**Background**

An aerial filming operator flies close, acrobatic shots by hand and repairs its own machines. It needs a five-inch freestyle quadcopter, flown through goggles, that carries a separate action camera. It flies in dry weather and lands on grass and gravel. Crashes are routine.

**Goals**

- Turn 127 mm propellers at up to 30,000 rpm, with 15 N of lift from each rotor.
- Fly for five minutes at a mean of 350 W.
- Hold the action camera looking 20 to 30 degrees up, with its record button in reach.
- Let the pilot's camera be set from level to at least 50 degrees up.
- Allow a broken arm or propeller to be changed on site with hand tools and no soldering.

**Constraints**

- Volume: 300 a year.
- Mass: at most 650 g with the action camera and without the flight pack.
- Transport case: 340 mm wide, 360 mm long and 140 mm high inside, with propellers and antennas fitted.
- Flight pack: 22.2 V, 1300 mAh, 78 x 38 x 40 mm, 220 g, with an XT60 plug.
- Action camera: 62.3 x 44.9 x 24.6 mm without its lens, 120 g with filter.
- Pilot's camera: 19 mm wide and high, with M2 threads in its sides.
- Propellers: the trade's three-blade pattern, 5 mm bore and 7 mm hub height.
- Control boards: M3 holes on a 30.5 mm square, so that the operator's spares fit.
- Maker: a small machining and electronics workshop that assembles by hand. It stocks no carbon-fibre sheet.

## Design

**1. What the rotors must do**

Take-off mass is about 550 + 220 = 770 g, or 7.6 N. Four rotors at 15 N give 60 N, so the machine can pull about 8 g. I use that for everything it carries.

A 127 mm disc has 0.0127 m² of area. Ideal power at 15 N is 15^1.5 / √(2 × 1.2 × 0.0127) = 333 W. At 60% efficiency that is 555 W, or 0.18 N m at 30,000 rpm. The motor must give 0.2 N m in bursts.

**2. A wide X, not a square one**

The motors stand at 87 mm to each side and 71 mm fore and aft. Blade tips run at 63.4 mm radius, so the front and rear discs on each side pass 15 mm apart.

A square layout on arms of the same length puts each motor at 79.4 mm both ways. Its blades would strike the rear standoffs, whose near faces would lie 62.9 mm from the motor. In the wide X that gap is 7 mm.

**3. Arms that come off one at a time**

A one-piece lower plate with arms has fewer screws, but one broken arm scraps it. I use four separate arms, gripped between a 2.5 mm bottom plate and a 2 mm middle plate. A cross-shaped key fills the space between their roots. One arm shape serves all four corners, because it can be turned over, so the operator carries one kind of spare.

Without carbon sheet, I compare phenolic laminate with aluminium. Aluminium is much stiffer, but about twice as heavy, and a hard landing can leave an arm bent and its motor out of line. I choose phenolic laminate, 6 mm thick and 11 mm wide at the waist.

- Flight stress: 15 N × 64 mm / (11 × 6² / 6) = 15 MPa, against roughly 100 MPa.
- Deflection at 7 GPa: 15 × 73³ / (3 × 7,000 × 198) = 1.4 mm.
- Crash: an arm breaks at about 100 N, having absorbed some 0.5 J. The machine carries 38 J at 10 m/s.

The arms are therefore strong enough to fly and will break in an ordinary crash. That is the main weakness of this frame.

**4. A low front deck for the pilot's camera**

As it tilts, the camera body sweeps 12.4 mm below its pivot and 11.2 mm above it, about 24 mm in all. The rear bay, over the middle plate, is 22 mm high and could not take it. At the nose the middle plate stops short, and 30 mm standoffs rise from the bottom plate.

Two 2 mm laminate cheeks carry the camera. One screw on each side is the pivot, and a second runs in an arc slot that ends at level and at 60 degrees. The cheeks' shoulders stand 0.08 mm taller than the standoffs, so the plates clamp them. The top plate is forked to clear the lens.

**5. The action camera in a soft sleeve**

A rigid case with a latch would pass on the rotors' vibration. I mould sleeve, lens guard and pedestal as one TPU part, tilted 26 degrees. At the front its room is 0.3 mm smaller than the camera on each side, and a 2.5 mm lip holds the camera in from behind. A 16 x 17 mm window leaves the 11 mm record button free.

The sleeve overhangs the front propellers, about 12 mm above the blades at the closest place. The pack lies 25 mm behind the centre, about 3 mm clear of the sleeve. The centre of mass is then an estimated 4 mm aft, and the rear rotors carry (71 + 4) / 142 = 53%.

**6. Motors that can be opened**

Direct drive needs no reducer. A 22 x 7 mm stator wound for 1,750 rpm/V gives 5.5 mN m per ampere: 0.1 N m takes 18 A and 0.2 N m takes 37 A. Unloaded it would reach 38,850 rpm. At 30,000 it needs 17.1 V, so pack, drivers and winding may lose 5.1 V; their drop must be worked out.

Complete motors could be bought. I buy the wound stators, magnets and 684 bearings, and make the four parts below, so that a damaged bell can be pushed out and replaced.

- Base and bell cap: aluminium 7075, turned and milled.
- Flux ring: mild steel, because it carries the magnets' field.
- Shaft: 420 stainless steel, hardened and ground. Its journals are a light press in the bearings.

Lift passes from the shaft's end screw through a rubber ring to the lower bearing, and so to a ledge in the base.

**7. Boards, supply and radio**

The speed controller lies under the flight controller, on rubber grommets over the 30.5 mm pattern. Its motor pads sit 21.3 mm from the centre line. The upper board ends at 19.5 mm, so a soldering iron reaches them. The sides stay open, because the speed controller needs the propellers' wash above hovering current.

The video antenna leans back 64 degrees. As the nose drops in fast flight, it comes nearer to upright. The receiver's antenna crosses the tail lower down. Motor wires run along the arms in braided sleeves.

**8. Making 300 a year**

- Plates, arms, key and cheeks are routed, which needs no dedicated tool. Inside corners must suit the cutter, so the cheeks' slots have relieved corners.
- Standoffs are turned from aluminium 6061.
- The three TPU parts are moulded. The camera mount needs slides; the two tail parts need only two plates, with the jack's slanted hole drilled later.
- Foam landing pads and the rubber battery pad are die-cut.
- Both boards are FR4, etched and reflowed.
- Propellers, cameras, video transmitter, receiver, antennas and battery lead are bought.

**9. Assembly and field repair**

1. Press the nuts into the middle plate; add the antenna holder, rear standoffs and video transmitter.
2. Lay key and arms on the bottom plate, add the rear deck, and screw up from below.
3. Fit the front standoffs, motors, wire sleeves and landing pads.
4. Fit the speed controller, capacitor and tail. Solder the motor, capacitor and battery leads while the board lies open.
5. Add the flight controller, the pilot's camera in its cheeks, and the top plate.
6. Add the camera mount and strap, then propellers and action camera.

To change an arm, cut its cable tie, take out four motor screws and two arm screws, and draw the stack screw while a spanner holds its nut from the side. The arm slides out, and the motor moves to the new one with its wires still soldered. A fresh landing pad is glued on. A propeller comes off with one nut.

**10. Check against the brief**

- Lift of 15 N at 30,000 rpm: to be tested on a thrust stand.
- Five minutes at 350 W: missed. The pack holds 1.3 × 22.2 = 28.9 Wh, which is 4.9 minutes to empty and 4 minutes with a fifth in reserve. The brief fixes both pack and power, so the buyer must answer before release: are four minutes enough, or may the pack grow to 350 × 5 / 60 / 0.8 / 22.2 = 1.64 Ah, which adds mass and needs more room behind the sleeve?
- Action camera: met, at 26 degrees, between 20 and 30, with the button open. Its hold in a crash is to be tested.
- Pilot's camera: met, 0 to 60 degrees, past the 50 needed.
- Field repair: met for arms and propellers. A new motor needs soldering.
- Mass: met by estimate, 550 g of the 650 g allowed; to be weighed.
- Case: met. Width is 301 mm of 340, length about 325 mm of 360 and height about 119 mm of 140 to the loose strap end.
- Pack, propeller and board interfaces: met, with 3 mm free before the pack, an XT60 plug, a 4.98 mm seat for the 5 mm bore, and board holes 30.5 mm apart.
- Grass and gravel: not shown. Screw heads stand 5.9 mm and blades 34 mm off the ground; landing trials must settle the pads' thickness. Dry weather suits the open boards.
- Volume: the hours for 1,200 motors a year and the price of three moulds have yet to be worked out.

Weak spots:

- The arms break in ordinary crashes. This stays open until they are redrawn in a tougher sheet, such as glass-epoxy, and drop-tested.
- An arm with its 45 g motor resonates near 78 Hz, or about 4,700 rpm. That is below hovering speed, but its effect on the gyro is to be tested.
- Full bursts draw up to 160 A through a plug rated for 60 A, so they must stay short. The flight controller, which reads the current through the link harness, must be set to bring it down to 60 A before the plug overheats; the model lacks this limit so far. The time it allows is to be found on the bench before release; long climbs at full power will suffer.
- The speed controller's temperature must be measured on the first machine.

The model still has the 1.3 Ah pack, and it doesn't yet include any change that the temperature test may call for.

design.py (build123d, millimetres) builds the pieces and their assembly, and ends with product, the parts list, where each made piece names the folder of its shop programs. Its other words: bodies: what moves as one, the first standing still; joins: how the copies of a body hold; joints: a tree, each at 0 in the pose drawn; holds_by: the pair that keeps a setting, or hand, or load; flexible: thin and springy; stops: copies that meet at the end of a range; cables: drawn only; order: each copy with the way it comes from, and how far; show: about six seconds of the product at work; in_place: wound, tied or threaded where it sits; yearly: how many are made in a year; spec: the ratings, loads, sizes and flows of such a product; drives: what moves each axis; tools: tool points with their payload; balances: it walks, flies, swims or balances; tolerances: datums, sizes and fits that matter, by piece. Part 1 of 2:

FILE: design.py
"""The nose points to -y, the aircraft's left is +x, and the origin lies on the floor amid the rotors."""

import math
from itertools import product as combinations

from build123d import *


MOTOR_X, MOTOR_Y = 87, 71
ARM_L, ARM_ANGLE = math.hypot(MOTOR_X, MOTOR_Y), math.degrees(math.atan2(MOTOR_Y, MOTOR_X))
PAD_L, PAD_W, PAD_H, PAD_R, PAD_AT = 32, 12, 10, 4.5, 82
BOTTOM_T, ARM_T, MIDDLE_T, TOP_T, CHEEK_T = 2.5, 6, 2, 2, 2
ARM_ROOT_W, ARM_WAIST_W, ARM_CHAMFER = 17, 11, 0.5
LONG_L, LONG_D, LONG_END_L, SHORT_L, STANDOFF_D = 30, 6, 5, 22, 5
STANDOFF_THREAD, STANDOFF_DRILL = 7, 9.5  # depths of thread and of tap drill
BOTTOM_Z = PAD_H - BOTTOM_T
ARM_TOP = PAD_H + ARM_T
DECK_Z = ARM_TOP + MIDDLE_T
TOP_Z = PAD_H + LONG_L
ROOF_Z = TOP_Z + TOP_T
NOSE_POST, FRONT_POST, MID_POST, TAIL_POST = (13.5, -65), (15, -33), (15, 30), (14, 77)
TAIL_Y = 82
M3_CLEAR, M2_CLEAR, WASHER_T = 3.2, 2.2, 0.5
ARM_SCREWS = (10.5, 33)  # along the arm from the centre; the stack's screw is the third through each root
LOBE_L, LOBE_W = 39, 15  # the lobes of the two plates that grip each arm
KEY_W, KEY_L, KEY_PLAY = 3, 22, 0.1  # the cross between the arm roots
PRESS_NUT_HOLE, PRESS_NUT_H = 4.2, 1.5
BATTERY_PAD_W, BATTERY_PAD_T, BATTERY_PAD_Y = 31, 3, (-12, 71)
TREAD_W, TREAD_X, TREAD_Y, TREAD_PITCH, TREAD_SLANT, TREADS = 3, (4, 10.5), -7, 8.5, 35, 4  # slanted slots in the battery pad
PACK_Y = 25  # the middle of the flight pack, which lies under the strap, slid forward to balance the aircraft

# ---- Motor 2207, heights from the arm's top face
MOTOR_PCD, MOTOR_CLEAR_D = 16, 7  # the "16 x 16" foot: four M3 on a 16 mm circle
FOOT_H, FOOT_W, BASE_HUB_D = 4, 5.4, 13
TUBE_D, TUBE_TOP, SHOULDER_D, LEDGE_D = 10.6, 13.6, 12, 7.8
BEARING_BORE, BEARING_D, BEARING_W, INNER_RING_D, OUTER_RING_BORE = 4, 9, 4, 5.6, 6  # 684
BEARING_Z, BEARING_SEAT_D = (2, TUBE_TOP - BEARING_W), BEARING_D - 0.01  # bored to 0.005 either way
STATOR_D, STATOR_H, STATOR_Z, TEETH, TOOTH_W, YOKE_D, SHOE_T, SLOT_W, COIL_END = 22, 7, 5.5, 12, 2.2, 13.2, 0.8, 1.2, 1
AIR_GAP, BOND = 0.2, 0.04
BELL_D, RING_BORE, RING_Z, RING_H = 28, 25.4, 5.4, 8.6
MAGNETS, MAGNET_ARC = 14, 21
FINGER_W, FINGER_L = 0.9, 2  # the cap's comb spaces the magnets, keys the ring and lengthens its seat
CAP_Z = STATOR_Z + STATOR_H
RING_TOP, COMB_Z = RING_Z + RING_H, CAP_Z - FINGER_L
FINGER_TURN = (MAGNET_ARC + 360 / MAGNETS) / 2
CAP_TOP, CAP_CEILING, CAP_RIM_TOP = 18, 15.2, 14.6
CAP_SHOULDER, CAP_RECESS_D, CAP_CEILING_D = (12.8, 15.8), 23.8, 19
SPOKES, SPOKE_W, WINDOW_R, WINDOW_CORNER = 12, 1.2, (7, 11.8), 1.1
SHAFT_D, SHAFT_FOOT, SHAFT_TOP, COLLAR_D, COLLAR_STEP, PRESS = 5, 1.2, 31.5, 7, (5.4, 0.6), 0.03
JOURNAL_D, PROP_SEAT_D, SHAFT_THREAD_Z, END_SCREW_D, END_THREAD, END_DRILL = 4, 4.98, 23.5, 2.5, 5, 7
SPIGOT_D = RING_BORE + PRESS

# ---- Propeller 5 x 4.3 x 3, a stock part with the trade's 5 mm bore and 7 mm hub
HUB_D, HUB_H, HUB_BORE, BLADES, TRAILING_EDGE, DRAFT = 13.5, 7, 5, 3, 0.25, 1
CORE_D, CORE_R, CORE_DEPTH = 2, 4.6, 4.5  # pockets under the hub, between the blades' roots
BLADE = [  # radius, leading edge y, trailing edge y, leading edge z, trailing edge z, thickness; the first three flare into the hub
    (3.5, 5.2, -5.2, 3.6, 2.4, 5.8),
    (6.5, 5.3, -4.9, 4.7, 1.7, 4.1),
    (10, 6.6, -5.0, 5.9, 0.9, 2.6),
    (15, 8.8, -5.5, 6.8, 0.3, 2.0),
    (23, 10.2, -5.2, 7.0, 0.1, 1.7),
    (33, 10.3, -4.4, 6.6, 0.2, 1.4),
    (43, 9.3, -3.7, 5.9, 0.6, 1.2),
    (52, 7.7, -3.2, 4.9, 1.2, 0.9),
    (58, 5.9, -3.0, 4.3, 1.6, 0.7),
    (61.5, 3.8, -2.9, 3.8, 1.9, 0.6),
    (63.4, 0.8, -2.6, 3.1, 2.1, 0.4),
]
AEROFOIL = [(0.02, 0.39), (0.1, 0.78), (0.3, 1), (0.55, 0.82), (0.8, 0.44)]  # share of the chord, share of the thickness
CAMBER, ROTOR_RPM = 0.035, 30000
ROTORS = {  # side, end, hand (1 is anticlockwise from above), angle at which it stands
    "front left": (1, -1, -1, 10),
    "front right": (-1, -1, 1, 4),
    "rear left": (1, 1, 1, 113),
    "rear right": (-1, 1, -1, 23),
}

# ---- Pilot camera, 19 mm micro size, between its cheeks
PILOT_W, PILOT_BACK, PILOT_FRONT, LENS_D, LENS_L = 19, 8, 6, 16.5, 19
PILOT_Y, PILOT_Z, PILOT_TILT, PILOT_RANGE = -51.7, 23, 20, (0, 60)
LOCK_R, LOCK_ANGLE = 5.5, 45  # the second screw, which runs in an arc slot
CHEEK_X = (PILOT_W + CHEEK_T) / 2
TAB_L, LOW_TAB_Y, HIGH_TAB_Y, TAB_PLAY, RELIEF = 10, -46, -44, 0.05, 2.4
BONE_R, PINCH = 0.8, 0.04  # the slots' corners are relieved, and each shoulder stands proud of the standoffs, so that the plates clamp the cheeks

# ---- Action camera and its mount, moulded in TPU of 95 Shore A
ACTION_W, ACTION_H, ACTION_D, ACTION_R = 62.3, 44.9, 24.6, 2  # GoPro Hero 5 to 7, without its lens
FILTER_W, FILTER_X, FILTER_Y, FILTER_OUT, LENS_HOUSING_W = 30.5, 15, 32, 8.5, 29
SCREEN_X, SCREEN_Y, SCREEN_W, SCREEN_H = -17, 27.5, 15.5, 19
SHUTTER_X, SHUTTER_W, SHUTTER_WINDOW = -18, 11, (16, 17)  # the record button on top, and the finger's way to it
LIGHT_AT, LIGHT_D = (-28, 43), (2, 5)  # the status light's hole and its dish
SLEEVE_W, SLEEVE_H, SLEEVE_R, SLEEVE_EDGE, SLEEVE_TILT, SLEEVE_WALL = 70, 50, 2.5, 1.5, 26, 2
SLEEVE_Y, SLEEVE_Z = -61, 19  # its lower front edge, over the top plate
SLEEVE_DRAFT = 0.6
GRIP = 0.3  # on each side the sleeve is this much smaller than the camera, and stretches
LIP_W, LIP_T, LIP_LEAD = 2.5, 2, 1.2  # the lip round the open back, which the camera is pushed past
SLEEVE_D = SLEEVE_WALL + ACTION_D + LIP_T
ACTION_FACE, ACTION_TOP = -SLEEVE_WALL, (SLEEVE_H + ACTION_H) / 2
SIDE_WINDOW, SIDE_WINDOW_AT, SIDE_WINDOW_BEVEL = (37.5, 16), (24, -13), 10
BUMPER_R, BUMPER_PLAY, BUMPER_END, HOOK_IN, HOOK_ANGLE = 2.4, 0.2, 31.8, 1.5, 35  # the guard's round rim, and its two ends, which turn in round the filter
GUARD = [  # height over the face, half the rim's width, how far the lower flank spreads, and the upper one
    (-4, 2.55, 9.5, -3.1), (-2.2, 2.55, 8.8, -1.2), (-0.6, 2.53, 7.6, -0.1), (1, 2.5, 5.4, 0), (3, 2.47, 3.5, 0), (5, 2.44, 2.1, 0),
    (6.6, 2.4, 1.1, 0), (7.9, 2.3, 0.5, 0), (8.8, 1.95, 0.15, 0), (9.45, 1.4, 0, 0), (9.8, 0.6, 0, 0)]
GUARD_RIGHT, GUARD_BEND = 0.7, 5.5  # the right flank's share of the lower one's spread, and the radius of the rim's path
GUARD_CORE_W, GUARD_CORE_AT, GUARD_CORE_H, GUARD_CORE_DRAFT = 3.4, 2.3, 4, 6  # a groove from inside keeps the flanks' walls even
PEDESTAL_W, PEDESTAL_Y, PEDESTAL_R, PEDESTAL_FLARE = 39, (-61, -27), 5.5, 12  # at its foot
POCKET, POCKET_DRAFT = [(13.5, -10.5, 3), (13.5, -27, 2), (9, -27, 1), (9, -35, 2)], 3  # half its outline under the sleeve's floor
EAR_D, EAR_T, MOUNT_HOLE = 8.5, 4.5, 3.4
HEAD_ROOM, HEAD_NOTCH, DRIVER_WAY = 6.4, 3, (8.5, 6.5)  # the rear screws' seats open to the sides, and a driver reaches them through the roof
ARCH_R, ARCH_H, ARCH_L = 11, 2.3, 7  # over the pilot camera's lens at full tilt
SLEEVE = Plane((0, SLEEVE_Y, SLEEVE_Z), x_dir=(1, 0, 0), z_dir=(0, -math.cos(math.radians(SLEEVE_TILT)), math.sin(math.radians(SLEEVE_TILT))))
FOOT = SLEEVE.location.inverse()  # the top plate's upper face, as the sleeve sees it

# ---- Board stack on the 30.5 mm M3 pattern, and the rear bay
STACK, GROMMET_HOLE, GROMMET_D, GROMMET_LIP, BOARD_T, NUT_H = 30.5, 4, 6, 2.5, 1.6, 2.4
GROMMET_H = 2 * GROMMET_LIP + BOARD_T
ESC_Z = DECK_Z + PRESS_NUT_H + GROMMET_LIP
FC_Z = ESC_Z + GROMMET_H
ESC_W, ESC_L, ESC_R, FC_W, FC_R = 46, 50, 2, 39, 3
PHASE_X, PHASE_PITCH, PHASE_END_Y = 21.3, 5.8, 21.1  # the motor pads lie outside the flight controller, where the iron reaches them
BATTERY_PADS, BATTERY_HOLE, CAPACITOR_PADS = (7, 21.3), 3.2, (2.5, 22)
SOCKET_D, SOCKET_H, PLUG_OUT = 4.25, 2.9, 2  # JST SH, side entry, 1 mm pitch
ESC_SOCKET, FC_SOCKET, VIDEO_SOCKET, RADIO_SOCKET = (0, -24), (0, -18.5), (-4.4, 18.5), (5.2, 18.5)  # the middles of their mouths
CAPACITOR_D, CAPACITOR_L, CAPACITOR_Y = 10, 16, 27
VTX_Y, VTX_W, VTX_L, VTX_H, VTX_HOLES = 58.5, 28, 27, 6.5, 20  # 20 mm square, M2
RX_AT, RX_SIZE, TAPE_T = (3, 65), (11, 18, 3.2), 0.8

# ---- Tail; both its mounts are moulded in TPU
COLLAR_OD, TAIL_T, SQUEEZE = 9, 5, 0.4  # the collars stretch over the standoffs, and the pockets over the lead's boot and the antenna's middle
COLLAR_BORE = STANDOFF_D - SQUEEZE
SMA_Y, SMA_Z, SMA_LEAN, SMA_D, SMA_PITCH, SMA_AF, BULKHEAD_T = 108, 37.8, 64, 6.35, 0.706, 8, 3  # SMA, 1/4-36
SMA_HOLE = 6.5
JACK_L, JACK_NUT_H, PLUG_FROM, PLUG_L, BOSS_D, BOSS_L = 7, 1.6, 2.5, 8, 13, 9  # the plug bottoms on the jack, clear of its nut
STALK_L, HEAD_D, HEAD_H, HEAD_LOBES, HEAD_TURN = 72, 33.5, 16, 4, 42
LEAD_X, LEAD_Y, LEAD_LEAN, LEAD_D = -7, 95, 8, 4  # two 12 AWG leads
NECK_W, NECK_L, NECK_H, CUFF_W, CUFF_L, CUFF_H, BOOT_W, BOOT_L, BOOT_TOP = 11.5, 8.5, 5, 13.5, 10, 20.5, 11, 7, 30.5  # the three steps of the lead's boot
XT60_W, XT60_L, XT60_H, XT60_PITCH, SHEATH_H = 15.8, 8.1, 10, 7.2, 9.5
DIPOLE_Y, DIPOLE_Z, DIPOLE_L, DIPOLE_BODY_D, HOLDER_W, HOLDER_T = 94, 14.8, 156, 4.6, 36, 2.5
HOLDER_DEPTH, HOLDER_BAR = 8, 9
HOLDER_CORE = (4, 4.5)
CLIP_L, CLIP_THROAT, GROOVE_D = 5, 3.9, 5  # two short clips hold the antenna, and it lies free between them
SMA = Pos(0, SMA_Y, SMA_Z - TOP_Z) * Rot(-SMA_LEAN, 0, 0)  # both from the top plate's underside
LEAD = Pos(LEAD_X, LEAD_Y, 0) * Rot(-LEAD_LEAN, 0, 0)

# ---- Motor wires, their sleeves, and the strap
WIRE_D, SLEEVE_OD, SLEEVE_ID, SLEEVE_AXIS = 1.6, 4.5, 3.8, 2.35
SLEEVE_FROM, SLEEVE_KNEE, SLEEVE_TO, SLEEVE_RISE = 97, 53, 38, 4.2
TIE_W, TIE_T, TIE_AT = 2.5, 0.8, {-1: 55, 1: 63}
STRAP_Y, STRAP_W, STRAP_T, STRAP_X = 44, 20, 1.2, 17.2

UP = (Align.CENTER, Align.CENTER, Align.MIN)
DOWN = (Align.CENTER, Align.CENTER, Align.MAX)


def polar(radius, angle):
    return radius * math.cos(math.radians(angle)), radius * math.sin(math.radians(angle))


def slope(angle):
    return math.tan(math.radians(angle))


def on_arm(along, across=0):
    """A place on the rear left arm, in the frame's x and y."""
    spot = Vector(along, across).rotate(Axis.Z, ARM_ANGLE)
    return spot.X, spot.Y


def pairs(*spots):
    return [(side * x, y) for x, y in spots for side in (1, -1)]


def fours(*spots):
    return [(side * x, end * y) for x, y in spots for side, end in combinations((1, -1), (-1, 1))]


def rounded(corners):
    """A face from corners (x, y, radius), each rounded to its radius."""
    points, bends, edges = [Vector(x, y) for x, y, _ in corners], [], []
    for k, (point, (_, _, radius)) in enumerate(zip(points, corners)):
        back, on = (points[k - 1] - point).normalized(), (points[(k + 1) % len(points)] - point).normalized()
        half = math.radians(back.get_angle(on)) / 2
        leg, rise = radius / math.tan(half), radius / math.sin(half) - radius
        bends.append([point + back * leg, point + (back + on).normalized() * rise, point + on * leg] if radius else [point])
    for before, bend in zip(bends[-1:] + bends, bends):
        edges += [Edge.make_line(before[-1], bend[0])] + ([Edge.make_three_point_arc(*bend)] if len(bend) > 1 else [])
    face = Face(Wire(edges))
    return face if face.normal_at().Z > 0 else -face


def both_sides(half):
    return half + [(-x, y, radius) for x, y, radius in half[::-1] if x]


def lobe(end):
    """The corners of a plate's lobe over one arm, from its front flank to its rear one."""
    corners = [on_arm(LOBE_L, across * LOBE_W / 2) for across in (-end, end)]
    return [(x, end * y, 4) for x, y in corners]


def revolved(profile):
    """A solid of revolution about z, from points (radius, z)."""
    with BuildPart() as part:
        with BuildSketch(Plane.XZ):
            Polygon(*profile, align=None)
        revolve(axis=Axis.Z)
    return part.part


def tapped(d, pitch, thread, drill):
    """A blind tapped hole that goes up from z = 0, with its tap drill and the drill's point."""
    core = (d - pitch) / 2
    return revolved([(0, 0), (d / 2, 0), (d / 2, thread), (core, thread), (core, drill), (0, drill + 0.6 * core)])


LONG_POSTS, SHORT_POSTS = pairs(NOSE_POST, FRONT_POST), pairs(MID_POST, TAIL_POST)
ARM_BOLTS = fours(*(on_arm(along) for along in ARM_SCREWS))
STACK_BOLTS = fours((STACK / 2, STACK / 2))
VTX_BOLTS = [(x, VTX_Y + y) for x, y in fours((VTX_HOLES / 2, VTX_HOLES / 2))]
FOOT_HOLES = [polar(MOTOR_PCD / 2, 45 + 90 * k) for k in range(4)]
PHASE_YS = [PHASE_PITCH / 2, 1.5 * PHASE_PITCH, PHASE_END_Y]


# ======== Frame


def tab_slot():
    """For a cheek's tab, along y: square ends, with a dog bone at each corner."""
    w, l, edge = CHEEK_T / 2 + TAB_PLAY, (TAB_L + TAB_PLAY) / 2, 0.2
    out, neck = w + BONE_R + edge + 0.1, l - 2 * BONE_R - 0.1
    quarter = [(w, neck, edge), (out, neck, BONE_R), (out, l, BONE_R)]
    return rounded(both_sides([(x, -y, radius) for x, y, radius in quarter[::-1]] + quarter))


def make_bottom_plate():
    half = [(0, -70.5, 20), (9, -68.3, 6), (17.3, -69.2, 4), (17.3, -60, 8), (15.5, -54, 12), (15.5, -43, 12), (18.8, -37, 6), (18.8, -31, 4)]
    half += [*lobe(-1), (20, -6.5, 10), (20, 6.5, 10), *lobe(1), (13, 20, 6)]
    with BuildPart() as plate:
        with BuildSketch():
            add(rounded(both_sides(half)))
            with Locations((0, -63.3)):
                SlotOverall(15, 5, mode=Mode.SUBTRACT)
            for corners in ([(-7.5, -56, 1.5), (7.5, -56, 1.5), (0, -43, 1.5)], [(0, -42, 1.5), (9, -27, 1.5), (-9, -27, 1.5)]):
                add(rounded(corners), mode=Mode.SUBTRACT)
            with Locations(pairs((CHEEK_X, LOW_TAB_Y))):
                add(tab_slot(), mode=Mode.SUBTRACT)
            with Locations(LONG_POSTS + ARM_BOLTS + STACK_BOLTS):
                Circle(M3_CLEAR / 2, mode=Mode.SUBTRACT)
        extrude(amount=BOTTOM_T)
    return plate.part


def make_arm():
    """Along +x from the frame's centre; turned over for the other hand."""
    root, waist, gap = ARM_ROOT_W / 2, ARM_WAIST_W / 2, KEY_W / 2 + KEY_PLAY
    local = lambda x, y: tuple(Vector(x, y).rotate(Axis.Z, -ARM_ANGLE))[:2]
    rise, (corner_s, corner_t) = slope(ARM_ANGLE), local(gap, gap)
    corners = [(corner_s, corner_t, 2), (corner_s + (root + corner_t) / rise, -root, 2), (34, -root, 30), (48, -waist, 30), (91, -waist, 20), (103, -11.5, 10)]
    corners += [(ARM_L + 3, -14, 5), (ARM_L + 12, -5, 6), (ARM_L + 11.5, 4.5, 5), (ARM_L + 17, 10, 1.5), (ARM_L + 15, 13, 1.5), (ARM_L - 4, 13, 12)]
    corners += [(86, waist, 30), (48, waist, 30), (34, root, 30)]
    corners += [(corner_s + (root - corner_t) * rise, root, 2)]
    with BuildPart() as arm:
        with BuildSketch():
            add(rounded(corners))
        extrude(amount=ARM_T / 2, both=True)
        chamfer(arm.edges().filter_by(Plane.XY), ARM_CHAMFER)
        with Locations([(along, 0) for along in ARM_SCREWS] + [local(STACK / 2, STACK / 2)] + [(ARM_L + x, y) for x, y in FOOT_HOLES]):
            Hole(M3_CLEAR / 2)
        with Locations((ARM_L, 0)):
            Hole(MOTOR_CLEAR_D / 2)
    return arm.part


def make_arm_key():
    w, l = KEY_W / 2, KEY_L / 2
    quarter = [(l, -w, 1), (l, w, 1), (w, w, 1.6)]
    corners = [(*tuple(Vector(x, y).rotate(Axis.Z, 90 * k))[:2], radius) for k in range(4) for x, y, radius in quarter]
    with BuildPart() as key:
        extrude(rounded(corners), amount=ARM_T)
    return key.part


def make_middle_plate():
    half = [(20, -26, 8), *lobe(-1), (20, -6.5, 10), (20, 6.5, 10), *lobe(1), (19, 27.5, 2.5), (19, 33, 5), (16, 38, 8), (16, 68, 8), (18, 73, 5), (18, TAIL_Y, 4.5)]
    with BuildPart() as plate:
        with BuildSketch():
            add(rounded(both_sides(half)))
            with Locations((0, VTX_Y)):  # cooling air for the video transmitter
                RectangleRounded(12, 22, 3, mode=Mode.SUBTRACT)
            with Locations(ARM_BOLTS + STACK_BOLTS):
                Circle(PRESS_NUT_HOLE / 2, mode=Mode.SUBTRACT)
            with Locations(SHORT_POSTS):
                Circle(M3_CLEAR / 2, mode=Mode.SUBTRACT)
            with Locations(VTX_BOLTS):
                Circle(M2_CLEAR / 2, mode=Mode.SUBTRACT)
        extrude(amount=MIDDLE_T)
    return plate.part


def make_top_plate():
    half = [(9.7, -51, 9), (9.7, -69, 3.5), (17.5, -69, 3.5), (17.5, -42, 10), (18.8, -37, 6), (18.8, -29, 6), (16.5, -23, 10), (16.5, 21, 10)]
    half += [(18.8, 26.5, 4), (18.8, 31.5, 2), (16.5, 33.5, 2), (16.5, 68, 10), (18, 73, 5), (18, TAIL_Y, 4.5)]
    with BuildPart() as plate:
        with BuildSketch():
            add(rounded(both_sides(half)))
            with Locations(pairs((CHEEK_X, HIGH_TAB_Y))):
                add(tab_slot(), mode=Mode.SUBTRACT)
            with Locations(LONG_POSTS + SHORT_POSTS):
                Circle(M3_CLEAR / 2, mode=Mode.SUBTRACT)
        extrude(amount=TOP_T)
    return plate.part


def make_cheek():
    """Drawn flat about the camera's pivot: x runs aft, y up."""

    def tab(middle, shoulder, way):  # with a relief for the cutter at each side
        a, b, tip, floor = middle - TAB_L / 2, middle + TAB_L / 2, shoulder + way * (TOP_T - 0.2), shoulder - way * 1.6
        return [(a - RELIEF, shoulder, 0.3), (a - RELIEF, floor, 1.1), (a, floor, 1.1), (a, tip, 0.5), (b, tip, 0.5), (b, floor, 1.1), (b + RELIEF, floor, 1.1), (b + RELIEF, shoulder, 0.3)]

    low, high = PAD_H - PINCH, TOP_Z + PINCH
    corners = [(-58, low, 1), *tab(LOW_TAB_Y, low, -1), (-33.5, low, 1), (-33.5, 14, 3), (-39.5, 23, 9), (-31, 36, 3), (-31, high, 1)]
    corners += [*tab(HIGH_TAB_Y, high, 1)[::-1], (-56, high, 1), (-56, 19, 10)]
    first, last = (LOCK_ANGLE - tilt for tilt in PILOT_RANGE[::-1])
    with BuildPart() as cheek:
        with BuildSketch():
            add(rounded([(y - PILOT_Y, z - PILOT_Z, radius) for y, z, radius in corners]))
            Circle(M2_CLEAR / 2, mode=Mode.SUBTRACT)
            with BuildLine(mode=Mode.PRIVATE) as arc:
                CenterArc((0, 0), LOCK_R, first + 1, last - first - 2)
            SlotArc(arc.wire(), M2_CLEAR, mode=Mode.SUBTRACT)
            with Locations((4.5, 9.5)):
                RectangleRounded(5, 6, 1.5, mode=Mode.SUBTRACT)
            with Locations((3, -6.7)):
                SlotOverall(6.4, 3.6, rotation=55, mode=Mode.SUBTRACT)
        extrude(amount=CHEEK_T / 2, both=True)
    return cheek.part


def standoff_profile(length, end_d):
    """Points (radius, z) of a standoff's outside; ends that are thicker than the middle are collars."""
    end, waist, edge = end_d / 2, STANDOFF_D / 2, 0.3
    half = [(end - edge, 0), (end, edge)] + ([(end, LONG_END_L), (waist, LONG_END_L + 1.5)] if end > waist else [])
    return half + [(radius, length - z) for radius, z in half[::-1]]


def standoff(length, end_d):
    hole = tapped(3, 0.5, STANDOFF_THREAD, STANDOFF_DRILL)
    with BuildPart() as post:
        add(revolved([(0, 0), *standoff_profile(length, end_d), (0, length)]))
        with Locations(Location(), Location((0, 0, length), (180, 0, 0))):
            add(hole, mode=Mode.SUBTRACT)
    return post.part


def make_long_standoff():
    return standoff(LONG_L, LONG_D)


def make_short_standoff():
    return standoff(SHORT_L, STANDOFF_D)


def make_landing_pad():
    with BuildPart() as pad:
        with BuildSketch():
            RectangleRounded(PAD_L, PAD_W, PAD_R)
        extrude(amount=PAD_H)
    return pad.part


def battery_pad_corners():
    """Notched round the screws of the middle standoffs."""
    w, (front, rear), (x, y) = BATTERY_PAD_W / 2, BATTERY_PAD_Y, MID_POST
    return both_sides([(w, front, 4), (w, y - 4, 1), (x - 4, y - 4, 3), (x - 4, y + 4, 3), (w, y + 4, 1), (w, rear, 4)])


def treads():
    """The two ends of each slot."""
    inner, outer = TREAD_X
    return [((side * inner, y), (side * outer, y + (outer - inner) * slope(TREAD_SLANT))) for side in (1, -1) for y in (TREAD_Y + TREAD_PITCH * k for k in range(TREADS))]


def make_battery_pad():
    with BuildPart() as pad:
        with BuildSketch():
            add(rounded(battery_pad_corners()))
            for start, end in treads():
                SlotCenterPoint((Vector(start) + Vector(end)) / 2, end, TREAD_W, mode=Mode.SUBTRACT)
        extrude(amount=BATTERY_PAD_T)
    return pad.part


# ======== Motor


def base_outline():
    """The four feet round the hub."""
    with BuildSketch() as feet:
        Circle(BASE_HUB_D / 2)
        for angle in (45, -45):
            SlotCenterToCenter(MOTOR_PCD, FOOT_W, rotation=angle)
        fillet(feet.vertices().filter_by(lambda v: abs(math.hypot(v.X, v.Y) - BASE_HUB_D / 2) < 0.01 and min(abs(v.X), abs(v.Y)) > 0.1), 2.5)
    return feet.sketch


def make_motor_base():
    seat, ledge, tube, shoulder = BEARING_SEAT_D / 2, LEDGE_D / 2, TUBE_D / 2, SHOULDER_D / 2
    low, high = BEARING_Z[0] + BEARING_W, BEARING_Z[1]
    with BuildPart() as base:
        extrude(base_outline(), amount=FOOT_H)
        add(revolved([(0, FOOT_H), (shoulder, FOOT_H), (shoulder, STATOR_Z), (tube, STATOR_Z), (tube, TUBE_TOP - 0.2), (tube - 0.2, TUBE_TOP), (0, TUBE_TOP)]))
        bore = [(0, 0), (seat + 0.3, 0), (seat, 0.3), (seat, low), (ledge, low), (ledge, high), (seat, high), (seat, TUBE_TOP - 0.3), (seat + 0.3, TUBE_TOP), (0, TUBE_TOP)]
        add(revolved(bore), mode=Mode.SUBTRACT)
        with Locations(FOOT_HOLES):
            Cylinder(1.5, FOOT_H, align=UP, mode=Mode.SUBTRACT)
    return base.part


def window_outline():
    """One window between two spokes, about +x."""
    half = math.radians(180 / SPOKES)
    flank = lambda x: x * math.tan(half) - SPOKE_W / 2 / math.cos(half)
    inner, outer = WINDOW_R
    return rounded([(inner, -flank(inner), WINDOW_CORNER), (outer, -flank(outer), WINDOW_CORNER), (outer, flank(outer), WINDOW_CORNER), (inner, flank(inner), WINDOW_CORNER)])


CAP_DOME = [(HUB_D / 2, CAP_TOP), (10.5, CAP_TOP - 1), CAP_SHOULDER, (BELL_D / 2, CAP_RIM_TOP)]
CAP_RECESS = [(CAP_RECESS_D / 2, COMB_Z), (CAP_RECESS_D / 2, RING_TOP), (CAP_CEILING_D / 2, CAP_CEILING)]


def make_bell_cap():
    bore, spigot = SHAFT_D / 2, SPIGOT_D / 2
    profile = [(bore, CAP_TOP), *CAP_DOME, (BELL_D / 2, RING_TOP), (spigot, RING_TOP), (spigot, COMB_Z), *CAP_RECESS, (bore + 0.3, CAP_CEILING), (bore, CAP_CEILING + 0.3)]
    window = window_outline()
    with BuildPart() as cap:
        add(revolved(profile))
        with BuildSketch(Plane.XY.offset(CAP_Z)):
            with PolarLocations(0, SPOKES):
                add(window)
        extrude(amount=CAP_TOP - CAP_Z, mode=Mode.SUBTRACT)
        with BuildSketch(Plane.XY.offset(CAP_Z)):  # the magnets' pockets, between the fingers
            Circle(BELL_D / 2)
            with PolarLocations(spigot, MAGNETS, start_angle=FINGER_TURN):
                Rectangle(4, FINGER_W, mode=Mode.SUBTRACT)
        extrude(amount=-FINGER_L, mode=Mode.SUBTRACT)
    return cap.part


def make_flux_ring():
    bore, outside = RING_BORE / 2, BELL_D / 2
    return revolved([(bore, RING_Z), (outside - 0.3, RING_Z), (outside, RING_Z + 0.3), (outside, RING_TOP), (bore + 0.3, RING_TOP), (bore, RING_TOP - 0.3)])


SHAFT_LOWER = [(JOURNAL_D / 2 - 0.2, SHAFT_FOOT), (JOURNAL_D / 2, SHAFT_FOOT + 0.3), (JOURNAL_D / 2, TUBE_TOP), (COLLAR_STEP[0] / 2, TUBE_TOP),
               (COLLAR_STEP[0] / 2, TUBE_TOP + COLLAR_STEP[1]), (COLLAR_D / 2, TUBE_TOP + COLLAR_STEP[1])]
SHAFT_UPPER = [(COLLAR_D / 2, CAP_CEILING), ((SHAFT_D + PRESS) / 2, CAP_CEILING), ((SHAFT_D + PRESS) / 2, CAP_TOP - 0.4), (PROP_SEAT_D / 2, CAP_TOP),
               (PROP_SEAT_D / 2, SHAFT_THREAD_Z - 0.5), (SHAFT_D / 2, SHAFT_THREAD_Z), (SHAFT_D / 2, SHAFT_TOP - 0.6), (SHAFT_D / 2 - 0.6, SHAFT_TOP)]


def make_motor_shaft():
    hole = tapped(END_SCREW_D, 0.45, END_THREAD, END_DRILL)
    with BuildPart() as shaft:
        add(revolved([(0, SHAFT_FOOT), *SHAFT_LOWER, *SHAFT_UPPER, (0, SHAFT_TOP)]))
        with Locations((0, 0, SHAFT_FOOT)):
            add(hole, mode=Mode.SUBTRACT)
    return shaft.part


def make_stator_core():
    with BuildPart() as core:
        with BuildSketch(Plane.XY.offset(STATOR_Z)):
            Circle(STATOR_D / 2)
            Circle(STATOR_D / 2 - SHOE_T, mode=Mode.SUBTRACT)
            with PolarLocations(STATOR_D / 2, TEETH, start_angle=180 / TEETH):
                Rectangle(4 * SHOE_T, SLOT_W, mode=Mode.SUBTRACT)
            with PolarLocations((STATOR_D - SHOE_T) / 4, TEETH):
                Rectangle((STATOR_D - SHOE_T) / 2, TOOTH_W)
            Circle(YOKE_D / 2)
            Circle((TUBE_D + BOND) / 2, mode=Mode.SUBTRACT)
        extrude(amount=STATOR_H)
    return core.part


def make_winding():
    """Twelve coils, and under them the ring of their connections."""
    inner, outer, middle = YOKE_D / 2 + 0.2, STATOR_D / 2 - SHOE_T - 0.4, STATOR_Z + STATOR_H / 2
    with BuildPart() as coil:
        for radius, width in ((inner, 3.3), (outer, 4.8)):
            with BuildSketch(Plane.YZ.offset(radius)):
                with Locations((0, middle)):
                    RectangleRounded(width, STATOR_H + 2 * COIL_END, 1.4)
        loft()
        with Locations((0, 0, middle)):
            Box(STATOR_D, TOOTH_W, STATOR_H, mode=Mode.SUBTRACT)
    with BuildPart() as winding:
        with BuildSketch(Plane.XY.offset(STATOR_Z - 0.8)):
            Circle(inner + 0.8)
            Circle(inner - 0.3, mode=Mode.SUBTRACT)
        extrude(amount=0.6)
        with PolarLocations(0, TEETH):
            add(coil.part)
    return winding.part


def make_magnet():
    inner, outer = STATOR_D / 2 + AIR_GAP, (RING_BORE - BOND) / 2
    with BuildPart() as magnet:
        with BuildSketch(Plane.XZ):
            with Locations((inner, STATOR_Z)):
                Rectangle(outer - inner, STATOR_H, align=(Align.MIN, Align.MIN))
        revolve(axis=Axis.Z, revolution_arc=MAGNET_ARC)
    return magnet.part


# ======== Propeller


def camber_point(row, share):
    """A point of a blade's mean line, at a share of the chord behind the leading edge."""
    radius, lead_y, trail_y, lead_z, trail_z, _ = row
    rise = 4 * CAMBER * (lead_y - trail_y) * share * (1 - share)
    return Vector(radius, lead_y + (trail_y - lead_y) * share, lead_z + (trail_z - lead_z) * share + rise)


def blade_section(row):
    """An aerofoil with a round nose and a thin trailing edge."""
    halves = [(share, row[5] * full / 2 + TRAILING_EDGE * share**4 / 2) for share, full in [*AEROFOIL, (1, 0)]]
    round_it = [(share, half, math.sqrt(share)) for share, half in halves[::-1]] + [(0, 0, 0)] + [(share, -half, -math.sqrt(share)) for share, half in halves]
    points = [camber_point(row, share) + Vector(0, 0, half) for share, half, _ in round_it]
    return Face(Wire([Edge.make_spline(points, parameters=[1 - run for _, _, run in round_it]), Edge.make_line(points[-1], points[0])]))


def make_propeller_ccw():
    with BuildPart() as blade:
        loft([blade_section(row) for row in BLADE])
    lean = math.tan(math.radians(DRAFT))
    with BuildPart() as propeller:
        Cone(HUB_D / 2, HUB_D / 2 - HUB_H * lean, HUB_H, align=UP)
        with PolarLocations(0, BLADES):
            add(blade.part)
        Hole(HUB_BORE / 2)
        with PolarLocations(CORE_R, BLADES, start_angle=180 / BLADES):
            Cone(CORE_D / 2, CORE_D / 2 - CORE_DEPTH * lean, CORE_DEPTH, align=UP, mode=Mode.SUBTRACT)
    return propeller.part


def make_propeller_cw():
    other_hand = make_propeller_ccw()
    with BuildPart() as propeller:
        mirror(other_hand, Plane.XZ)
    return propeller.part


# ======== Mounts


def guard_section(out, half, spread, rise):
    """The lens guard at one height: a C round the filter, open to the left. Corners are listed from its upper end, along the inside and back round the outside."""
    reach, nose = FILTER_W / 2 + BUMPER_PLAY + BUMPER_R, BUMPER_END + rise / 3
    right, end, top, low = FILTER_X - reach, nose + half, reach + half + rise, -reach - half - spread
    knee, tip = nose - HOOK_IN / slope(HOOK_ANGLE) - half * slope(HOOK_ANGLE / 2), reach - HOOK_IN - half / slope(45 - HOOK_ANGLE / 2)
    inside = [(end, tip, half), (knee, reach - half, 6 - half), (right + half, reach - half, 7 - half)]
    flank, bend = right - half - GUARD_RIGHT * spread, GUARD_BEND + half
    outside = [(end, low, half + 0.5), (flank, low, bend + spread / 3), (flank, top, bend - spread / 3), (end, top, half * (1 + rise / 4))]
    return rounded(inside + [(x, -y, radius) for x, y, radius in inside[::-1]] + outside).moved(Pos(0, FILTER_Y, out))


def pedestal():
    """Stands on z = 0, flares toward its foot, and ends in the sleeve's floor."""
    front, rear = PEDESTAL_Y
    with BuildPart() as part:
        with BuildSketch():
            with Locations((0, (front + rear) / 2)):
                RectangleRounded(PEDESTAL_W, rear - front, PEDESTAL_R)
        extrude(amount=SLEEVE_Z + 2, taper=PEDESTAL_FLARE)
        split(bisect_by=Plane(SLEEVE.origin + SLEEVE.y_dir * SLEEVE_WALL, z_dir=SLEEVE.y_dir), keep=Keep.BOTTOM)
        with BuildSketch():
            with Locations([(x, y + 4) for x, y in pairs(NOSE_POST)]):
                SlotCenterToCenter(8, EAR_D, rotation=90)
        extrude(amount=EAR_T, taper=DRAFT)
        with Locations(Location((0, front - 1, ARCH_H - ARCH_R), (-90, 0, 0))):
            Cylinder(ARCH_R, ARCH_L, align=UP, mode=Mode.SUBTRACT)
    return part.part


def mount_skin():
    """The mount's outside, and the openings in its face. x runs across, y up the camera's face and z forward."""
    foot = pedestal()
    with BuildPart() as skin:
        with BuildSketch(Plane.XY.offset(-SLEEVE_D)):
            with Locations((0, SLEEVE_H / 2)):
                RectangleRounded(SLEEVE_W, SLEEVE_H, SLEEVE_R)
        extrude(amount=SLEEVE_D, taper=SLEEVE_DRAFT)
        fillet(skin.edges().filter_by(Plane.XY), SLEEVE_EDGE)
        loft([guard_section(*row) for row in GUARD])
        add(foot.moved(FOOT))
        with BuildSketch(Plane.XY.offset(ACTION_FACE - 3)):
            with Locations((FILTER_X, FILTER_Y)):
                RectangleRounded(LENS_HOUSING_W + 0.2, LENS_HOUSING_W + 0.2, 4)
        extrude(amount=6, taper=-DRAFT, mode=Mode.SUBTRACT)
        for out, more, scoop in ((ACTION_FACE - 1, -0.3, 0), (FILTER_OUT + 2, 1.6, 4.4)):  # the front screen's window, scooped out of the guard's flank
            with BuildSketch(Plane.XY.offset(out)):
                with Locations((SCREEN_X + scoop / 2, SCREEN_Y)):
                    RectangleRounded(SCREEN_W + more + scoop, SCREEN_H + more, 1.5)
        loft(mode=Mode.SUBTRACT)
        with Locations(LIGHT_AT):
            CounterSinkHole(LIGHT_D[0] / 2, LIGHT_D[1] / 2, 2 * SLEEVE_WALL, 120)
    return skin.part


def mount_room():
    """The camera's room, the way into it past the lip, the groove under the guard, and the rear screws' seats."""
    w, h, lip = ACTION_W - 2 * GRIP, ACTION_H - 2 * GRIP, ACTION_FACE - ACTION_D
    with BuildPart() as room:
        with BuildSketch(Plane.XY.offset(ACTION_FACE)):
            with Locations((0, SLEEVE_H / 2)):
                RectangleRounded(w, h, ACTION_R - GRIP)
        extrude(amount=-ACTION_D, taper=-SLEEVE_DRAFT)
        for out, inward in ((lip, LIP_W), (lip - LIP_T + LIP_LEAD, LIP_W), (-SLEEVE_D - LIP_LEAD, LIP_W - 2 * LIP_LEAD)):
            with BuildSketch(Plane.XY.offset(out)):
                with Locations((0, SLEEVE_H / 2)):
                    RectangleRounded(ACTION_W - 2 * inward, ACTION_H - 2 * inward, 5.5 - inward)
        loft(ruled=True)
        with BuildSketch(Plane.XY.offset(ACTION_FACE)):
            near, far, end = FILTER_W / 2 + GUARD_CORE_AT, FILTER_W / 2 + GUARD_CORE_AT + GUARD_CORE_W, FILTER_W / 2 - 1
            with Locations((FILTER_X, FILTER_Y)):
                add(rounded([(-far, end, 1.5), (-far, -far, 8), (end, -far, 1.5), (end, -near, 1.5), (-near, -near, 6), (-near, end, 1.5)]))
        extrude(amount=GUARD_CORE_H + SLEEVE_WALL, taper=GUARD_CORE_DRAFT)
        with BuildSketch(Plane(FOOT).offset(EAR_T)):
            with Locations(pairs((FRONT_POST[0] + HEAD_NOTCH / 2, FRONT_POST[1]))):
                SlotCenterToCenter(HEAD_NOTCH, HEAD_ROOM)
        extrude(amount=SLEEVE_Z)
    return room.part


def side_window(side):
    """Over the mode button on the right; over the socket door on the left."""
    with BuildPart() as window:
        with BuildSketch(Plane.YZ.offset(side * (ACTION_W / 2 - 1))):
            with Locations(SIDE_WINDOW_AT):
                RectangleRounded(*SIDE_WINDOW, 2)
        extrude(amount=side * SLEEVE_W / 2, taper=-SIDE_WINDOW_BEVEL)
    return window.part


def roof_openings():
    """The record button's window and a slot beside it. Both lie plumb over the rear screws, for the driver."""
    plumb = (FOOT * Pos(*FRONT_POST)).position
    with BuildPart() as openings:
        with BuildSketch(Plane.XZ.offset(1 - ACTION_TOP)):
            with Locations((SHUTTER_X, ACTION_FACE - ACTION_D / 2 + 2)):
                RectangleRounded(*SHUTTER_WINDOW, 3)
            with Locations((plumb.X, plumb.Z + (ACTION_TOP + 1 - plumb.Y) * slope(SLEEVE_TILT))):
                SlotOverall(*DRIVER_WAY, rotation=90)
        extrude(amount=-2 * SLEEVE_WALL - 3, taper=-DRAFT)
    return openings.part


def pedestal_pocket():
    with BuildPart() as pocket:
        with BuildSketch(Plane.XZ):
            add(rounded(both_sides(POCKET)))
        extrude(amount=SLEEVE_Z, taper=-POCKET_DRAFT)
    return pocket.part


def make_camera_mount():
    """A sleeve with a lens guard, on a pedestal. The camera is pushed in from behind."""
    skin, hollows = mount_skin(), [mount_room(), side_window(1), side_window(-1), roof_openings(), pedestal_pocket()]
    with BuildPart() as mount:
        add(skin)
        for hollow in hollows:
            add(hollow, mode=Mode.SUBTRACT)
        with Locations(FOOT), Locations(LONG_POSTS):
            Cylinder(MOUNT_HOLE / 2, EAR_T, align=UP, mode=Mode.SUBTRACT)
    return mount.part


def tail_blank():
    """Hangs under z = 0 on the rear standoffs, and carries the antenna's jack and the battery lead."""
    x, y = TAIL_POST
    inner, edge, flange = x - COLLAR_OD / 2, x + COLLAR_OD / 2, SMA_AF / math.sqrt(3) + 0.1
    with BuildPart() as mount:
        with BuildSketch(Plane.XY.offset(-TAIL_T)):
            add(rounded(both_sides([(inner, y + 7, 3), (inner, y - COLLAR_OD / 2, 4.4), (edge, y - COLLAR_OD / 2, 4.4), (edge, y + 6, 8), (14.5, 101, 5), (4, SMA_Y - 2, 2)])))
        extrude(amount=TAIL_T, taper=DRAFT)
        with Locations(SMA):
            Cylinder(BOSS_D / 2, BOSS_L, align=DOWN)
        with BuildSketch(Plane(SMA).offset(-BULKHEAD_T)):  # a channel, open below, holds the jack's flange against turning
            flat = SMA_AF / 2 + 0.05
            add(rounded(both_sides([(0, -flange, 0), (flat, -flange / 2 - 0.1, 0), (flat + 0.2, BOSS_D, 0)])))
        extrude(amount=-2 * BOSS_L, mode=Mode.SUBTRACT)
        with BuildSketch(Plane.XY.offset(-BOSS_L)):  # the socket of the lead's boot
            with Locations((LEAD_X, LEAD_Y)):
                RectangleRounded(NECK_W - SQUEEZE, NECK_L - SQUEEZE, 2.8)
        extrude(amount=2 * BOSS_L, taper=-DRAFT / 2, mode=Mode.SUBTRACT)
        with Locations(pairs(TAIL_POST)):
            Hole(COLLAR_BORE / 2)
    return mount.part


def make_tail_mount():
    blank = tail_blank()
    with BuildPart() as mount:
        add(blank)
        with Locations(SMA):
            Cylinder(SMA_HOLE / 2, BULKHEAD_T, align=DOWN, mode=Mode.SUBTRACT)
    return mount.part


def holder_groove():
    """The antenna snaps in from above, and its lead leaves through a notch."""
    axis = DIPOLE_Z - DECK_Z
    with BuildPart() as groove:
        for seat, throat, reach in ((DIPOLE_BODY_D - SQUEEZE, CLIP_THROAT, HOLDER_W / 2 + 1), (GROOVE_D, GROOVE_D, HOLDER_W / 2 - CLIP_L)):
            with BuildSketch(Plane.YZ):
                with Locations((DIPOLE_Y, axis)):
                    Circle(seat / 2)
                    Polygon((-throat / 2, 0), (throat / 2, 0), (throat / 2 + 0.05, 2), (2.9, 6), (-2.9, 6), (-throat / 2 - 0.05, 2), align=None)
            extrude(amount=reach, both=True)
        with BuildSketch(Plane.XY.offset(axis - 1.5)):
            with Locations((0, DIPOLE_Y - 3)):
                Rectangle(4, 6)
        extrude(amount=7.5, taper=-3)
    return groove.part


def make_antenna_holder():
    """Stands on the rear deck at z = 0, and reaches down behind it."""
    (x, y), front, back, groove = TAIL_POST, TAIL_Y + 0.4, DIPOLE_Y + HOLDER_BAR / 2, holder_groove()
    inner, edge = x - COLLAR_OD / 2, HOLDER_W / 2
    with BuildPart() as holder:
        outline = rounded(both_sides([(inner, back - HOLDER_BAR, 1), (inner, front, 1), (edge, front, 0.5), (edge, back, 1)]))
        extrude(outline, amount=2, taper=DRAFT)
        extrude(outline, amount=-HOLDER_DEPTH, taper=DRAFT)
        with BuildSketch(Plane.YZ):  # it thins toward the tail
            Polygon((front, 2), (back, 0.8), (back, 3), (front, 3), align=None)
            Polygon((front, -HOLDER_DEPTH), (front, -HOLDER_DEPTH - 1), (back, -HOLDER_DEPTH - 1), (back, 1.3 - HOLDER_DEPTH), align=None)
        extrude(amount=HOLDER_W, both=True, mode=Mode.SUBTRACT)
        with BuildSketch(Plane.XY.offset(-1)):  # its two legs are cored from below
            with Locations(pairs(((inner + edge) / 2, front + 2 + HOLDER_CORE[1] / 2))):
                RectangleRounded(*HOLDER_CORE, 1)
        extrude(amount=-HOLDER_DEPTH, taper=-DRAFT, mode=Mode.SUBTRACT)
        with BuildSketch():
            with Locations(pairs((x, y + 3))):
                SlotCenterToCenter(6, HOLDER_W - 2 * x, rotation=90)
        extrude(amount=HOLDER_T)
        with Locations(pairs(TAIL_POST)):
            Hole(COLLAR_BORE / 2)
        add(groove, mode=Mode.SUBTRACT)
    return holder.part


# ======== Boards


def esc_corners():
    return both_sides([(ESC_W / 2, -ESC_L / 2, ESC_R), (ESC_W / 2, ESC_L / 2, ESC_R)])


def fc_corners():
    return both_sides([(FC_W / 2, -FC_W / 2, FC_R), (FC_W / 2, FC_W / 2, FC_R)])


def board(corners):
    with BuildPart() as bare:
        extrude(rounded(corners), amount=BOARD_T)
        with Locations(STACK_BOLTS):
            Hole(GROMMET_HOLE / 2)
    return bare.part


def make_speed_controller():
    blank = board(esc_corners())
    with BuildPart() as bare:
        add(blank)
        with Locations(pairs(BATTERY_PADS)):
            Hole(BATTERY_HOLE / 2)
    return bare.part


def make_flight_controller():
    return board(fc_corners())


# ======== Bought parts


def ring(bore, outside, height):
    return revolved([(bore / 2, 0), (outside / 2, 0), (outside / 2, height), (bore / 2, height)])


def screw(d, length, head, key):
    """head: points (radius, z) from the bearing face up; key: the hexagon socket."""
    top = head[-1][1]
    with BuildPart() as part:
        add(revolved([(0, -length), (0.38 * d, -length), (d / 2, 0.12 * d - length), (d / 2, 0), *head, (0, top)]))
        with BuildSketch(Plane.XY.offset(top)):
            RegularPolygon(key / 2, 6, major_radius=False)
        extrude(amount=-0.6 * top, mode=Mode.SUBTRACT)
    return part.part


def make_button_screw(d, length):
    head_d, head_h, key = {3: (5.7, 1.65, 2), 2.5: (4.7, 1.4, 1.5)}[d]
    return screw(d, length, [(head_d * r, head_h * z) for r, z in ((0.5, 0), (0.5, 0.15), (0.455, 0.4), (0.35, 0.75), (0.22, 1))], key)


def make_m2_screw(length):
    return screw(2, length, [(1.9, 0), (1.9, 1.8), (1.75, 2)], 1.5)


def nut(d, flats, height, crown=0, flange=0):
    with BuildPart() as part:
        with BuildSketch():
            RegularPolygon(flats / 2, 6, major_radius=False)
        extrude(amount=height)
        if crown:
            with Locations((0, 0, height)):
                Cone(0.47 * flats, 0.4 * flats, crown, align=UP)
        if flange:
            add(revolved([(0, 0), (flange / 2, 0), (flange / 2, 0.6), (flats / 2 - 0.2, 1.8), (0, 1.8)]))
        Hole(d / 2)
    return part.part


def make_press_nut():
    return revolved([(1.5, -0.9), (PRESS_NUT_HOLE / 2, -0.9), (PRESS_NUT_HOLE / 2, 0), (3.15, 0), (3.15, PRESS_NUT_H), (1.5, PRESS_NUT_H)])


def make_o_ring():
    with BuildPart() as part:
        Torus(BEARING_BORE / 2 + 0.5, 0.5)
    return part.part


def make_grommet():
    lip, neck, top = GROMMET_D / 2, GROMMET_HOLE / 2, GROMMET_LIP + BOARD_T
    return revolved([(1.5, 0), (lip - 0.5, 0), (lip, 0.5), (lip, GROMMET_LIP), (neck, GROMMET_LIP), (neck, top), (lip, top), (lip, GROMMET_H - 0.5), (lip - 0.5, GROMMET_H), (1.5, GROMMET_H)])


def make_socket(pins):
    """Its mouth at y = 0 faces -y."""
    with BuildPart() as socket:
        Box(pins + 2, SOCKET_D, SOCKET_H, align=(Align.CENTER, Align.MIN, Align.MIN))
        with Locations((0, 0, 0.5)):
            Box(pins + 0.8, 3, 2, align=(Align.CENTER, Align.MIN, Align.MIN), mode=Mode.SUBTRACT)
    return socket.part


def make_plug(pins):
    with BuildPart() as plug:
        with Locations((0, 0, 0.5)):
            Box(pins + 0.8 + PRESS, 3, 2, align=(Align.CENTER, Align.MIN, Align.MIN))
            Box(pins + 2, PLUG_OUT, 2, align=(Align.CENTER, Align.MAX, Align.MIN))
    return plug.part


def make_capacitor():
    with BuildPart() as can:
        Cylinder(CAPACITOR_D / 2, CAPACITOR_L, align=UP)
        fillet(can.edges().filter_by(GeomType.CIRCLE), 0.6)
    return can.part


def make_video_transmitter():
    """A board on four tapped feet, under a finned heat sink."""
    with BuildPart() as unit:
        with BuildSketch(Plane.XY.offset(2)):
            RectangleRounded(VTX_W, VTX_L, 3)
        extrude(amount=VTX_H - 2)
        with Locations((0, 3, VTX_H)), GridLocations(2.4, 0, 7, 1):
            Box(1.2, VTX_L - 10, 1.5, align=DOWN, mode=Mode.SUBTRACT)
        with GridLocations(VTX_HOLES, VTX_HOLES, 2, 2):
            Cylinder(2.2, 2, align=UP)
            Hole(1)
    return unit.part


def make_receiver():
    with BuildPart() as unit:
        Box(*RX_SIZE, align=DOWN)
        fillet(unit.edges().filter_by(Axis.Y), 0.8)
    return unit.part

def make_tape():
    with BuildPart() as tape:
        Box(RX_SIZE[0] - 1, RX_SIZE[1] - 2, TAPE_T, align=DOWN)
    return tape.part


LOCK_SPOT = polar(LOCK_R, LOCK_ANGLE)
PILOT_SCREWS = [(side, y, z) for y, z in ((0, 0), LOCK_SPOT) for side in (1, -1)]


def make_pilot_camera():
    """About its pivot, looking along -y."""
    with BuildPart() as camera:
        with Locations((0, -PILOT_FRONT, 0)):
            Box(PILOT_W, PILOT_FRONT + PILOT_BACK, PILOT_W, align=(Align.CENTER, Align.MIN, Align.CENTER))
        fillet(camera.edges().filter_by(Axis.Y), 2)
        with Locations([Location((side * PILOT_W / 2, y, z), (0, 90, 0)) for side, y, z in PILOT_SCREWS]):
            Cylinder(1, 8, mode=Mode.SUBTRACT)
    return camera.part


def make_pilot_lens():
    r = LENS_D / 2
    return revolved([(0, PILOT_FRONT), (7.5, PILOT_FRONT), (7.5, 9.5), (6, 9.5), (6, 11), (r - 0.6, 12.5), (r, 14), (r, LENS_L - 0.6), (r - 0.6, LENS_L), (r - 1.6, LENS_L), (r - 1.6, LENS_L - 1.5), (0, LENS_L - 1.5)])


def make_pilot_glass():
    r = LENS_D / 2 - 1.6
    with BuildPart() as glass:
        with BuildSketch(Plane.XZ):
            with BuildLine():
                Polyline((0, LENS_L + 0.3), (0, LENS_L - 1.5), (r, LENS_L - 1.5), (r, LENS_L - 0.9))
                TangentArc((0, LENS_L + 0.3), (r, LENS_L - 0.9), tangent=(1, 0))
            make_face()
        revolve(axis=Axis.Z)
    return glass.part


def make_action_camera():
    """In the sleeve's coordinates."""
    middle = Vector(0, SLEEVE_H / 2, ACTION_FACE - ACTION_D / 2)
    with BuildPart() as camera:
        with BuildSketch(Plane.XY.offset(ACTION_FACE)):
            with Locations((0, middle.Y)):
                RectangleRounded(ACTION_W, ACTION_H, ACTION_R)
        extrude(amount=-ACTION_D)
        fillet(camera.edges().filter_by(Plane.XY), 1.5)
        with BuildSketch(Plane.XY.offset(ACTION_FACE - 2)):
            with Locations((FILTER_X, FILTER_Y)):
                RectangleRounded(LENS_HOUSING_W, LENS_HOUSING_W, 4)
        extrude(amount=FILTER_OUT - ACTION_FACE - 1)
        with Locations((SCREEN_X, SCREEN_Y, ACTION_FACE)):
            Box(SCREEN_W + 1, SCREEN_H + 1, 0.5, align=DOWN, mode=Mode.SUBTRACT)
        with BuildSketch(Plane.YZ.offset(-ACTION_W / 2)):  # the mode button and the speaker's slots
            with Locations((19, middle.Z)):
                RectangleRounded(11, 10, 2.5)
                RectangleRounded(10, 9, 2, mode=Mode.SUBTRACT)
            with Locations((8, middle.Z), (10.3, middle.Z)):
                SlotOverall(11, 0.8, rotation=90)
        extrude(amount=0.6, mode=Mode.SUBTRACT)
        with BuildSketch(Plane.XZ.offset(-ACTION_TOP)):  # the record button
            with Locations((SHUTTER_X, middle.Z)):
                RectangleRounded(SHUTTER_W + 1, SHUTTER_W + 1, 2.5)
                RectangleRounded(SHUTTER_W, SHUTTER_W, 2, mode=Mode.SUBTRACT)
        extrude(amount=0.6, mode=Mode.SUBTRACT)
    return camera.part


def make_action_screen():
    with BuildPart() as screen:
        with Locations((SCREEN_X, SCREEN_Y, ACTION_FACE)):
            Box(SCREEN_W + 1, SCREEN_H + 1, 0.5, align=DOWN)
    return screen.part


def make_filter_frame():
    with BuildPart() as frame:
        with BuildSketch(Plane.XY.offset(FILTER_OUT)):
            with Locations((FILTER_X, FILTER_Y)):
                RectangleRounded(FILTER_W, FILTER_W, 4.5)
                RectangleRounded(FILTER_W - 2.4, FILTER_W - 2.4, 3.5, mode=Mode.SUBTRACT)
        extrude(amount=-3)
        with BuildSketch(Plane.XY.offset(FILTER_OUT - 3)):  # its skirt grips the lens housing
            with Locations((FILTER_X, FILTER_Y)):
                RectangleRounded(FILTER_W, FILTER_W, 4.5)
                RectangleRounded(LENS_HOUSING_W - PRESS, LENS_HOUSING_W - PRESS, 4, mode=Mode.SUBTRACT)
        extrude(amount=-4)
    return frame.part


def make_filter_glass():
    with BuildPart() as glass:
        with BuildSketch(Plane.XY.offset(FILTER_OUT - 3)):
            with Locations((FILTER_X, FILTER_Y)):
                RectangleRounded(FILTER_W - 2.4, FILTER_W - 2.4, 3.5)
        extrude(amount=2.6)
    return glass.part


def make_sma_jack():
    """Along z, with the bulkhead's outer face at 0."""
    with BuildPart() as jack:
        with BuildSketch(Plane.XY.offset(-BULKHEAD_T)):
            RegularPolygon(SMA_AF / 2, 6, major_radius=False, rotation=30)
        extrude(amount=-2)
        add(revolved([(0, -9), (1.5, -9), (1.5, -BULKHEAD_T), (SMA_D / 2, -BULKHEAD_T), (SMA_D / 2, JACK_L), (0, JACK_L)]))
    return jack.part


def make_sma_plug():
    with BuildPart() as plug:
        with BuildSketch(Plane.XY.offset(PLUG_FROM)):
            RegularPolygon(SMA_AF / 2, 6, major_radius=False)
        extrude(amount=PLUG_L)
        Cylinder(SMA_D / 2, JACK_L, align=UP, mode=Mode.SUBTRACT)
    return plug.part


def make_video_antenna():
    corners = [(*polar(HEAD_D * share, HEAD_TURN + 360 * (k + half) / HEAD_LOBES), radius) for k in range(HEAD_LOBES) for half, share, radius in ((0, 0.63, 3), (0.5, 0.32, 9))]
    with BuildPart() as antenna:
        extrude(rounded(corners).moved(Pos(0, 0, STALK_L)), amount=HEAD_H)
        fillet(antenna.edges().filter_by(Plane.XY), 2)
        add(revolved([(0, PLUG_FROM + PLUG_L), (4.2, PLUG_FROM + PLUG_L), (4.2, 13), (3.2, 15), (3.2, 28), (2.1, 34), (2.1, STALK_L - 6), (3.6, STALK_L - 3), (4.2, STALK_L), (0, STALK_L)]))
    return antenna.part


def make_radio_antenna():
    """A dipole along z, with its moulded middle."""
    half = [(DIPOLE_BODY_D / 2, HOLDER_W / 2 + 3), (0.9, HOLDER_W / 2 + 7), (0.9, DIPOLE_L / 2), (0, DIPOLE_L / 2)]
    return revolved([(r, -z) for r, z in half[::-1]] + half)


def make_lead_boot():
    """Its neck stands upright in the tail mount, and the rest leans with the leads."""
    foot = 0.6 - TAIL_T
    with BuildPart() as boot:
        for z, width, length in ((foot, NECK_W, NECK_L), (0, NECK_W, NECK_L), (NECK_H, NECK_W, NECK_L), (NECK_H + 2, CUFF_W, CUFF_L), (CUFF_H, CUFF_W, CUFF_L)):
            with BuildSketch(Plane.XY.offset(z)):
                with Locations((0, -min(z, 0) * slope(LEAD_LEAN))):
                    RectangleRounded(width, length, 3)
        loft(ruled=True)
        for z, width, length in ((CUFF_H, BOOT_W, BOOT_L), (CUFF_H + 1, BOOT_W, BOOT_L), (BOOT_TOP, XT60_W - 2, XT60_L)):
            with BuildSketch(Plane.XY.offset(z)):
                SlotOverall(width, length)
        loft(ruled=True)
        for z, width in ((foot, 2 * LEAD_D + 1), (CUFF_H + 1, 2 * LEAD_D + 1), (BOOT_TOP, XT60_PITCH + LEAD_D + 1)):
            with BuildSketch(Plane.XY.offset(z)):
                SlotOverall(width, LEAD_D + 1)
        loft(ruled=True, mode=Mode.SUBTRACT)
    return boot.part


def xt60_outline(more):
    """Square at the plus side and cut off at the minus side, so that it mates one way only."""
    w, l = XT60_W / 2 + more, XT60_L / 2 + more
    return rounded([(-w, -l, 0.5), (w - 2.5, -l, 0.5), (w, 2.5 - l, 0.5), (w, l - 2.5, 0.5), (w - 2.5, l, 0.5), (-w, l, 0.5)])


def make_xt60_sheath():
    with BuildPart() as sheath:
        extrude(xt60_outline(0.3), amount=SHEATH_H)
        extrude(xt60_outline(-0.8).moved(Pos(0, 0, SHEATH_H)), amount=-5.5, mode=Mode.SUBTRACT)
        with Locations(pairs((XT60_PITCH / 2, 0))):
            Cylinder(LEAD_D / 2 + 0.4, 4, align=UP, mode=Mode.SUBTRACT)
    return sheath.part


def make_xt60_plug():
    with BuildPart() as plug:
        extrude(xt60_outline(0), amount=XT60_H)
        extrude(xt60_outline(PRESS / 2 - 0.8), amount=-5.5)
        extrude(xt60_outline(-0.8).moved(Pos(0, 0, XT60_H)), amount=-7.5, mode=Mode.SUBTRACT)
        with Locations(pairs((XT60_PITCH / 2, 0))):
            Cylinder(1.75, XT60_H - 1, align=UP)
    return plug.part


def sleeve_path():
    """Along the arm from the motor, then up over the middle plate's lobe; z from the arm's top face."""
    with BuildLine() as path:
        Line((SLEEVE_FROM, 0, SLEEVE_AXIS), (SLEEVE_KNEE, 0, SLEEVE_AXIS))
        TangentArc((SLEEVE_KNEE, 0, SLEEVE_AXIS), ((SLEEVE_KNEE + SLEEVE_TO) / 2, 0, SLEEVE_AXIS + SLEEVE_RISE / 2), tangent=(-1, 0, 0))
        TangentArc((SLEEVE_TO, 0, SLEEVE_AXIS + SLEEVE_RISE), ((SLEEVE_KNEE + SLEEVE_TO) / 2, 0, SLEEVE_AXIS + SLEEVE_RISE / 2), tangent=(1, 0, 0))
    return path.wire()
